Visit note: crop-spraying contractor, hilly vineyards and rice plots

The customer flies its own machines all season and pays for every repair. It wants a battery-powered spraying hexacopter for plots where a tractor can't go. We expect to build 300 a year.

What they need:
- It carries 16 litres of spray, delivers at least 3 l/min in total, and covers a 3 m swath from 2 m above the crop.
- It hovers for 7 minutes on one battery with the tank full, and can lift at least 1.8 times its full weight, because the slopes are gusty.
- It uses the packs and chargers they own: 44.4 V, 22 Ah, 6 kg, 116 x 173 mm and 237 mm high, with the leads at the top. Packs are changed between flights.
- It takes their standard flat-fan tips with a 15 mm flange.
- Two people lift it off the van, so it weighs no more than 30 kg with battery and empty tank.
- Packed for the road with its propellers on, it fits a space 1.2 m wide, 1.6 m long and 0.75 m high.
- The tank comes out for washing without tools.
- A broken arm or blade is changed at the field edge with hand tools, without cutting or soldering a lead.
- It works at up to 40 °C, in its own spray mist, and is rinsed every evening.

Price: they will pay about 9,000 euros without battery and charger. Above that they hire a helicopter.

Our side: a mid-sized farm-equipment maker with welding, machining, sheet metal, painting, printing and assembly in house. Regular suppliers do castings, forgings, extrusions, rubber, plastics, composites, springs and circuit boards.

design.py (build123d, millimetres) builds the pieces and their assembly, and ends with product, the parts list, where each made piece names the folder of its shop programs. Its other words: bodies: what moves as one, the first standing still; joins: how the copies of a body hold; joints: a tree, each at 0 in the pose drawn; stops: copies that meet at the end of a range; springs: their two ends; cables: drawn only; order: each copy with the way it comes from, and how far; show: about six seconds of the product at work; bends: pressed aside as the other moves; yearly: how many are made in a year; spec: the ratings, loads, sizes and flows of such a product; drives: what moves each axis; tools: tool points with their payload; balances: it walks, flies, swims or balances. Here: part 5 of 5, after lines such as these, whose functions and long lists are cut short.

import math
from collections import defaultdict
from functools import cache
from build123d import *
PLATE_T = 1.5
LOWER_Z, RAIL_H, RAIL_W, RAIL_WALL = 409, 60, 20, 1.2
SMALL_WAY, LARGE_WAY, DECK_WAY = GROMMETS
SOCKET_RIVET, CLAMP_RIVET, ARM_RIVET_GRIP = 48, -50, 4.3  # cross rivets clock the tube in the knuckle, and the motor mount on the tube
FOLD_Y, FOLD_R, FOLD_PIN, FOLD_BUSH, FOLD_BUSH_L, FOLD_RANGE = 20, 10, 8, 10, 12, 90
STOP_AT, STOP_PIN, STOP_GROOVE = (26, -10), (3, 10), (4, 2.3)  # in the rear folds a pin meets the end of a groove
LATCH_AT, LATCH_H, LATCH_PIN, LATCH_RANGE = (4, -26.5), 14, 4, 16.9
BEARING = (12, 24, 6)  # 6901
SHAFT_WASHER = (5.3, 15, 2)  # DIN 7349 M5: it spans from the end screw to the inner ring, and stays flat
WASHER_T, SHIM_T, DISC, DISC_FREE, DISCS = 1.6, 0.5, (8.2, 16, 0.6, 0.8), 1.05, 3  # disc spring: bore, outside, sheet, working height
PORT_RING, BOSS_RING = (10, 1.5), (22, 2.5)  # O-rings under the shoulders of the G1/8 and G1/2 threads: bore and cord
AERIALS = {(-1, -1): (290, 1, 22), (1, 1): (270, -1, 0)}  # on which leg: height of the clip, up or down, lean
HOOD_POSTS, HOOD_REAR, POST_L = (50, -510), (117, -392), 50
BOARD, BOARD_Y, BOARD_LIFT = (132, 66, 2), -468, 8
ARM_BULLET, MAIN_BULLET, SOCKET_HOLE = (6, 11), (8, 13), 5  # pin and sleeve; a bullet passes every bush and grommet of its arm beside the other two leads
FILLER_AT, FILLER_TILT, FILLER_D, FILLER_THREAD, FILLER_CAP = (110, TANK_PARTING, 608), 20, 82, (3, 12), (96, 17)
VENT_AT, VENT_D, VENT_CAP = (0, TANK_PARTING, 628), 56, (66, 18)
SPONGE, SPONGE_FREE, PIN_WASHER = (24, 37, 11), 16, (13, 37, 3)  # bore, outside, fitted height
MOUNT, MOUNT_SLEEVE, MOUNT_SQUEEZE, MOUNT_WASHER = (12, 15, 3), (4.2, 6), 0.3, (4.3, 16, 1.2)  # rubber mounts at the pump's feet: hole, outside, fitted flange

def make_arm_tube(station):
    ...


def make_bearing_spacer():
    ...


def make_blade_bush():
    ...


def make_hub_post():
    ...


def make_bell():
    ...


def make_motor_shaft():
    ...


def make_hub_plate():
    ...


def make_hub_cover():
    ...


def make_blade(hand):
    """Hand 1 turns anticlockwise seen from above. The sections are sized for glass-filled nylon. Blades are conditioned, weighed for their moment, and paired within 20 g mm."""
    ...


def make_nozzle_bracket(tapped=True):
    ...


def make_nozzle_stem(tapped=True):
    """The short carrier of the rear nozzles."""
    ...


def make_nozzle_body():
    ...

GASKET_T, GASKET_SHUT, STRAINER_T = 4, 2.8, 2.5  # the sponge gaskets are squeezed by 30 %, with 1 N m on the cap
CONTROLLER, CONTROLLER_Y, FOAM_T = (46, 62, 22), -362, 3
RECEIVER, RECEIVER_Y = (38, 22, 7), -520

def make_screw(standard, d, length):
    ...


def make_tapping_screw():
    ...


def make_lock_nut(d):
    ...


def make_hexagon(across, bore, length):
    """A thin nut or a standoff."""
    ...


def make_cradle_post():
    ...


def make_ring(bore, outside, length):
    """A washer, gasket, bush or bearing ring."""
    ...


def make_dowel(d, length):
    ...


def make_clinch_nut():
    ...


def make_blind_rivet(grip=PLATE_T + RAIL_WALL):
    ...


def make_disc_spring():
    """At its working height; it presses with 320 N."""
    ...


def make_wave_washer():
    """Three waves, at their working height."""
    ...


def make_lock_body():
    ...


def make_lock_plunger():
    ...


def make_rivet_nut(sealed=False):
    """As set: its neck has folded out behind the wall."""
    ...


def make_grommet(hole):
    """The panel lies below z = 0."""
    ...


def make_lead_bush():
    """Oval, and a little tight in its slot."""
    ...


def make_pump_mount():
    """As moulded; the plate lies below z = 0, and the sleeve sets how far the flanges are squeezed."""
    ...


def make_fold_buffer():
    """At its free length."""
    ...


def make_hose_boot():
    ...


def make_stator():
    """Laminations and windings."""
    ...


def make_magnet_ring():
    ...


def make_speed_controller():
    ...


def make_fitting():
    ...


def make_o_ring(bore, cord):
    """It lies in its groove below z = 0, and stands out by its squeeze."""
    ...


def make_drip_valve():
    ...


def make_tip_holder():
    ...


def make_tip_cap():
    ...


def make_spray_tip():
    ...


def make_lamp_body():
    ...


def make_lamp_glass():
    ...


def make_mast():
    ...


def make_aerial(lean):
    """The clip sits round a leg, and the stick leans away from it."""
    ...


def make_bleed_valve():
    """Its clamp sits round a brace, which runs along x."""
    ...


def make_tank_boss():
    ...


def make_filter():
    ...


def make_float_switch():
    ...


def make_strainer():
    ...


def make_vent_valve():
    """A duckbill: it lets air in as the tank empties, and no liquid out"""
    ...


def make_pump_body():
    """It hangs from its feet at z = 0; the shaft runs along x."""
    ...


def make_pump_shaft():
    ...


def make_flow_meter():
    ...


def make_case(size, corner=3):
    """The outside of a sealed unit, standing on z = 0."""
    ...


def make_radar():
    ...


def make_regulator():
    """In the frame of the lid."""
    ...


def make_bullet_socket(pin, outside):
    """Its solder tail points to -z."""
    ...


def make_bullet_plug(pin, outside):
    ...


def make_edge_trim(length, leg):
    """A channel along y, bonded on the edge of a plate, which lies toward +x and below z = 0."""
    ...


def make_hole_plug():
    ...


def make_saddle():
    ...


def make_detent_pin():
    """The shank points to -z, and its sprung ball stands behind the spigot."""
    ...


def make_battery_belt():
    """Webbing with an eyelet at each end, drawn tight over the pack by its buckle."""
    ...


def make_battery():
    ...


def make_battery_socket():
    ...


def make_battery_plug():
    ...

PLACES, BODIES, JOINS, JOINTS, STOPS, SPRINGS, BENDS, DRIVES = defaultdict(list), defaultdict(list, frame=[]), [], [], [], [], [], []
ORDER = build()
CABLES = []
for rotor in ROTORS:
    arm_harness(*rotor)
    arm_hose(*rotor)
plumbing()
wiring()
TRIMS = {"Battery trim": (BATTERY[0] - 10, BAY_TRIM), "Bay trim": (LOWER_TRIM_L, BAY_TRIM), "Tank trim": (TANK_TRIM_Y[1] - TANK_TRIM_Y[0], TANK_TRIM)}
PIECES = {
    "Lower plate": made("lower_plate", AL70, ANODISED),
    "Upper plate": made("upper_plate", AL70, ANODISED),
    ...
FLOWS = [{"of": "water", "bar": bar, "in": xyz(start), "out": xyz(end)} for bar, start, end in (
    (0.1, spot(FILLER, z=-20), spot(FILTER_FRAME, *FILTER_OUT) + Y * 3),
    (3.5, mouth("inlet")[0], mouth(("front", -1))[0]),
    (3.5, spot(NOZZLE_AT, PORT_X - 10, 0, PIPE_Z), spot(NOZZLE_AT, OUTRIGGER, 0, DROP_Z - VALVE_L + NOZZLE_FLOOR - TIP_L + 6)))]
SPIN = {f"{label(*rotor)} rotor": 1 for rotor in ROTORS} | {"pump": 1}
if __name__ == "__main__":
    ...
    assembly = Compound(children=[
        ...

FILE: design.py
        *[at * make_bearing_spacer() for at in PLACES["Bearing spacer"]],  # Bearing spacer
        *[at * make_bell() for at in PLACES["Bell"]],  # Bell
        *[at * make_motor_shaft() for at in PLACES["Motor shaft"]],  # Motor shaft
        *[at * make_hub_plate() for at in PLACES["Hub plate"]],  # Hub plate
        *[at * make_hub_cover() for at in PLACES["Hub cover"]],  # Hub cover
        *[at * make_blade_bush() for at in PLACES["Blade bush"]],  # Blade bush
        *[at * make_hub_post() for at in PLACES["Hub post"]],  # Hub post
        *[at * make_blade(1) for at in PLACES["Anticlockwise blade"]],  # Anticlockwise blade
        *[at * make_blade(-1) for at in PLACES["Clockwise blade"]],  # Clockwise blade
        *[at * make_nozzle_bracket() for at in PLACES["Nozzle bracket"]],  # Nozzle bracket
        *[at * make_nozzle_stem() for at in PLACES["Nozzle stem"]],  # Nozzle stem
        *[at * make_nozzle_body() for at in PLACES["Nozzle body"]],  # Nozzle body
        *[at * make_arm_tube("front") for at in PLACES["Front arm tube"]],  # Front arm tube
        *[at * make_arm_tube("middle") for at in PLACES["Middle arm tube"]],  # Middle arm tube
        *[at * make_arm_tube("rear") for at in PLACES["Rear arm tube"]],  # Rear arm tube
        *[at * make_stator() for at in PLACES["Stator"]],  # Stator
        *[at * make_magnet_ring() for at in PLACES["Magnet ring"]],  # Magnet ring
        *[at * make_speed_controller() for at in PLACES["Speed controller"]],  # Speed controller
        *[at * make_ring(15.9, BEARING[1], BEARING[2]) for at in PLACES["Bearing outer ring"]],  # Bearing outer ring
        *[at * make_ring(BEARING[0], 15.8, BEARING[2]) for at in PLACES["Bearing inner ring"]],  # Bearing inner ring
        *[at * make_ring(*SHAFT_WASHER) for at in PLACES["Shaft washer"]],  # Shaft washer
        *[at * make_ring(8.4, 16, WASHER_T) for at in PLACES["Blade washer"]],  # Blade washer
        *[at * make_ring(8.1, 14, SHIM_T) for at in PLACES["Blade shim"]],  # Blade shim
        *[at * make_disc_spring() for at in PLACES["Disc spring"]],  # Disc spring
        *[at * make_wave_washer() for at in PLACES["Wave washer"]],  # Wave washer
        *[at * make_ring(FOLD_PIN + 0.04, FOLD_BUSH, FOLD_BUSH_L) for at in PLACES["Fold bush"]],  # Fold bush
        *[at * make_dowel(FOLD_PIN, RAIL_H) for at in PLACES["Fold pin"]],  # Fold pin
        *[at * make_dowel(LATCH_PIN, 40) for at in PLACES["Latch pin"]],  # Latch pin
        *[at * make_dowel(*STOP_PIN) for at in PLACES["Stop pin"]],  # Stop pin
        *[at * make_lock_body() for at in PLACES["Fold lock"]],  # Fold lock
        *[at * make_lock_plunger() for at in PLACES["Fold lock plunger"]],  # Fold lock plunger
        *[at * make_fold_buffer() for at in PLACES["Fold buffer"]],  # Fold buffer
        *[at * make_fitting() for at in PLACES["Hose fitting"]],  # Hose fitting
        *[at * make_drip_valve() for at in PLACES["Drip valve"]],  # Drip valve
        *[at * make_spray_tip() for at in PLACES["Spray tip"]],  # Spray tip
        *[at * make_tip_holder() for at in PLACES["Tip holder"]],  # Tip holder
        *[at * make_tip_cap() for at in PLACES["Tip cap"]],  # Tip cap
        *[at * make_o_ring(*PORT_RING) for at in PLACES["Port ring"]],  # Port ring
        *[at * make_o_ring(*BOSS_RING) for at in PLACES["Boss ring"]],  # Boss ring
        *[at * make_detent_pin() for at in PLACES["Detent pin"]],  # Detent pin
        *[at * make_ring(*SPONGE) for at in PLACES["Sponge ring"]],  # Sponge ring
        *[at * make_ring(*PIN_WASHER) for at in PLACES["Pin washer"]],  # Pin washer
        *[at * make_hole_plug() for at in PLACES["Hole plug"]],  # Hole plug
        *[at * make_saddle() for at in PLACES["Lead saddle"]],  # Lead saddle
        *[at * make_edge_trim(*TRIMS["Battery trim"]) for at in PLACES["Battery trim"]],  # Battery trim
        *[at * make_edge_trim(*TRIMS["Bay trim"]) for at in PLACES["Bay trim"]],  # Bay trim
        *[at * make_edge_trim(*TRIMS["Tank trim"]) for at in PLACES["Tank trim"]],  # Tank trim
        *[at * make_bleed_valve() for at in PLACES["Bleed valve"]],  # Bleed valve
        *[at * make_hose_boot() for at in PLACES["Hose boot"]],  # Hose boot
        *[at * make_tank_boss() for at in PLACES["Tank boss"]],  # Tank boss
        *[at * make_filter() for at in PLACES["Filter"]],  # Filter
        *[at * make_float_switch() for at in PLACES["Float switch"]],  # Float switch
        *[at * make_strainer() for at in PLACES["Strainer"]],  # Strainer
        *[at * make_ring(70, FILLER_D + 0.06, GASKET_T) for at in PLACES["Cap gasket"]],  # Cap gasket
        *[at * make_ring(44, VENT_D + 0.06, GASKET_T) for at in PLACES["Vent gasket"]],  # Vent gasket
        *[at * make_vent_valve() for at in PLACES["Vent valve"]],  # Vent valve
        *[at * make_pump_body() for at in PLACES["Pump"]],  # Pump
        *[at * make_pump_shaft() for at in PLACES["Pump shaft"]],  # Pump shaft
        *[at * make_pump_mount() for at in PLACES["Pump mount"]],  # Pump mount
        *[at * make_ring(*MOUNT_SLEEVE, PLATE_T + 2 * MOUNT[2]) for at in PLACES["Mount sleeve"]],  # Mount sleeve
        *[at * make_ring(*MOUNT_WASHER) for at in PLACES["Mount washer"]],  # Mount washer
        *[at * make_flow_meter() for at in PLACES["Flow meter"]],  # Flow meter
        *[at * make_case(CONTROLLER) for at in PLACES["Flight controller"]],  # Flight controller
        *[at * make_case((*CONTROLLER[:2], FOAM_T)) for at in PLACES["Foam pad"]],  # Foam pad
        *[at * make_case(RECEIVER) for at in PLACES["Receiver"]],  # Receiver
        *[at * make_mast() for at in PLACES["Antenna post"]],  # Antenna post
        *[at * make_aerial(AERIALS[-1, -1][2]) for at in PLACES["Front aerial"]],  # Front aerial
        *[at * make_aerial(AERIALS[1, 1][2]) for at in PLACES["Rear aerial"]],  # Rear aerial
        *[at * make_radar() for at in PLACES["Radar"]],  # Radar
        *[at * make_regulator() for at in PLACES["Regulator"]],  # Regulator
        *[at * make_grommet(SMALL_WAY) for at in PLACES["Small grommet"]],  # Small grommet
        *[at * make_grommet(LARGE_WAY) for at in PLACES["Large grommet"]],  # Large grommet
        *[at * make_grommet(DECK_WAY) for at in PLACES["Deck grommet"]],  # Deck grommet
        *[at * make_lead_bush() for at in PLACES["Lead bush"]],  # Lead bush
        *[at * make_lamp_body() for at in PLACES["Side lamp"]],  # Side lamp
        *[at * make_lamp_glass() for at in PLACES["Side lamp glass"]],  # Side lamp glass
        *[at * make_bullet_socket(*ARM_BULLET) for at in PLACES["Arm socket"]],  # Arm socket
        *[at * make_bullet_plug(*ARM_BULLET) for at in PLACES["Arm plug"]],  # Arm plug
        *[at * make_bullet_socket(*MAIN_BULLET) for at in PLACES["Main socket"]],  # Main socket
        *[at * make_bullet_plug(*MAIN_BULLET) for at in PLACES["Main plug"]],  # Main plug
        *[at * make_battery() for at in PLACES["Battery"]],  # Battery
        *[at * make_battery_belt() for at in PLACES["Battery belt"]],  # Battery belt
        *[at * make_battery_socket() for at in PLACES["Battery socket"]],  # Battery socket
        *[at * make_hexagon(31, 26, 4) for at in PLACES["Socket nut"]],  # Socket nut
        *[at * make_battery_plug() for at in PLACES["Battery plug"]],  # Battery plug
        *[at * make_hexagon(5.5, 3, BOARD_LIFT) for at in PLACES["Board standoff"]],  # Board standoff
        *[at * make_hexagon(7, 4, POST_L) for at in PLACES["Hood post"]],  # Hood post
        *[at * make_hexagon(7, 4, RAIL_H) for at in PLACES["Tail post"]],  # Tail post
        *[at * make_cradle_post() for at in PLACES["Cradle post"]],  # Cradle post
        *[at * make_blind_rivet() for at in PLACES["Blind rivet"]],  # Blind rivet
        *[at * make_blind_rivet(ARM_RIVET_GRIP) for at in PLACES["Arm rivet"]],  # Arm rivet
        *[at * make_rivet_nut() for at in PLACES["Rivet nut"]],  # Rivet nut
        *[at * make_rivet_nut(True) for at in PLACES["Sealed rivet nut"]],  # Sealed rivet nut
        *[at * make_clinch_nut() for at in PLACES["Clinch nut"]],  # Clinch nut
        *[at * make_hexagon(13, 8, 4) for at in PLACES["Thin nut M8"]],  # Thin nut M8
        *[at * make_tapping_screw() for at in PLACES["Tapping screw"]],  # Tapping screw
        *[at * make_lock_nut(4) for at in PLACES["Lock nut M4"]],  # Lock nut M4
        *[at * make_lock_nut(5) for at in PLACES["Lock nut M5"]],  # Lock nut M5
        *[at * make_screw("ISO7380", 4, 8) for at in PLACES["Button screw M4x8"]],  # Button screw M4x8
        *[at * make_screw("ISO7380", 3, 8) for at in PLACES["Button screw M3x8"]],  # Button screw M3x8
        *[at * make_screw("ISO7380", 4, 20) for at in PLACES["Button screw M4x20"]],  # Button screw M4x20
        *[at * make_screw("ISO7380", 5, 10) for at in PLACES["Button screw M5x10"]],  # Button screw M5x10
        *[at * make_screw("ISO7380", 4, 12) for at in PLACES["Button screw M4x12"]],  # Button screw M4x12
        *[at * make_screw("ISO7380", 4, 14) for at in PLACES["Button screw M4x14"]],  # Button screw M4x14
        *[at * make_screw("ISO7380", 4, 16) for at in PLACES["Button screw M4x16"]],  # Button screw M4x16
        *[at * make_screw("ISO7380", 5, 8) for at in PLACES["Button screw M5x8"]],  # Button screw M5x8
        *[at * make_screw("ISO4762", 5, 70) for at in PLACES["Cap screw M5x70"]],  # Cap screw M5x70
        *[at * make_screw("ISO7380", 4, 35) for at in PLACES["Button screw M4x35"]],  # Button screw M4x35
        *[at * make_screw("ISO4762", 4, 75) for at in PLACES["Cap screw M4x75"]],  # Cap screw M4x75
        *[at * make_screw("ISO7380", 4, 40) for at in PLACES["Button screw M4x40"]],  # Button screw M4x40
        *[at * make_screw("ISO7380", 3, 5) for at in PLACES["Button screw M3x5"]],  # Button screw M3x5
        *[at * make_screw("ISO7380", 4, 25) for at in PLACES["Button screw M4x25"]],  # Button screw M4x25
        *[at * make_screw("ISO7380", 5, 30) for at in PLACES["Button screw M5x30"]],  # Button screw M5x30
        *[at * make_screw("ISO7380", 4, 30) for at in PLACES["Button screw M4x30"]],  # Button screw M4x30
    ])

product = {
    "name": "Six-rotor crop-spraying drone",
    "yearly": 300,
    "pieces": PIECES,
    "bodies": dict(BODIES),
    "joins": JOINS,
    "joints": JOINTS,
    "stops": STOPS,
    "springs": SPRINGS,
    "bends": BENDS,
    "drives": DRIVES,  # a rotor lifts 7 kg with 2.8 N m, and 15 kg with 6.1 N m at 3,650 rpm
    "balances": True,
    "tools": [{"on": "Tank-1", "at": [0, -80, 380], "payload_kg": 16}],
    # Supply rails:
    #   44.4 V, 120 A in a loaded hover (150 A with the tank brim-full) and 450 A for seconds: battery with its fuse, anti-spark plug, two leads of 16 mm2, 8 mm bullets, power board.
    #     Pulling the plug cuts every drive; in flight the radio disarms them.
    #   44.4 V, 20 A in hover and 75 A peak each: six pairs of 6 mm bullets, two 12 AWG leads in each arm, motor controller, three phases of 80 A peak to the stator. No brakes or encoders.
    #   44.4 V, 2 A, fused: power board to the pump. 44.4 V, 0.2 A, fused: power board to the regulator, whose 12 V feeds the radar.
    #     Each has a plug family of its own (JST VH, and Micro-Fit on a red lead), which fits none of the 5 V outlets (JST PH).
    #   5 V, 0.5 A: two converters on the power board, each with its fuse and diode, feed the flight controller, and either is enough. It feeds the receiver, and the antenna post with the compass.
    #   5 V, 0.5 A, fused: a third converter feeds the nose lights and, through a fuse of 0.25 A, flow meter and float switch.
    #   5 V, 0.1 A: each motor controller to its two light boards.
    # Signals: one lead from the flight controller to each motor controller; one for the pump's speed; one sensor lead each from the flow meter, the float switch and the radar.
    "cables": CABLES,
    "order": ORDER,
    "show": [
        {"light": True, "seconds": 0.5},
        {"move": {joint: 360 for joint in SPIN}, "seconds": 1.5},
        {"move": {joint: 2520 for joint in SPIN}, "seconds": 3, "steady": True},
        {"move": {joint: 2880 for joint in SPIN}, "seconds": 1},
    ],
    "spec": {"grams": 22500, "volts": 44.4, "flows": FLOWS},
}
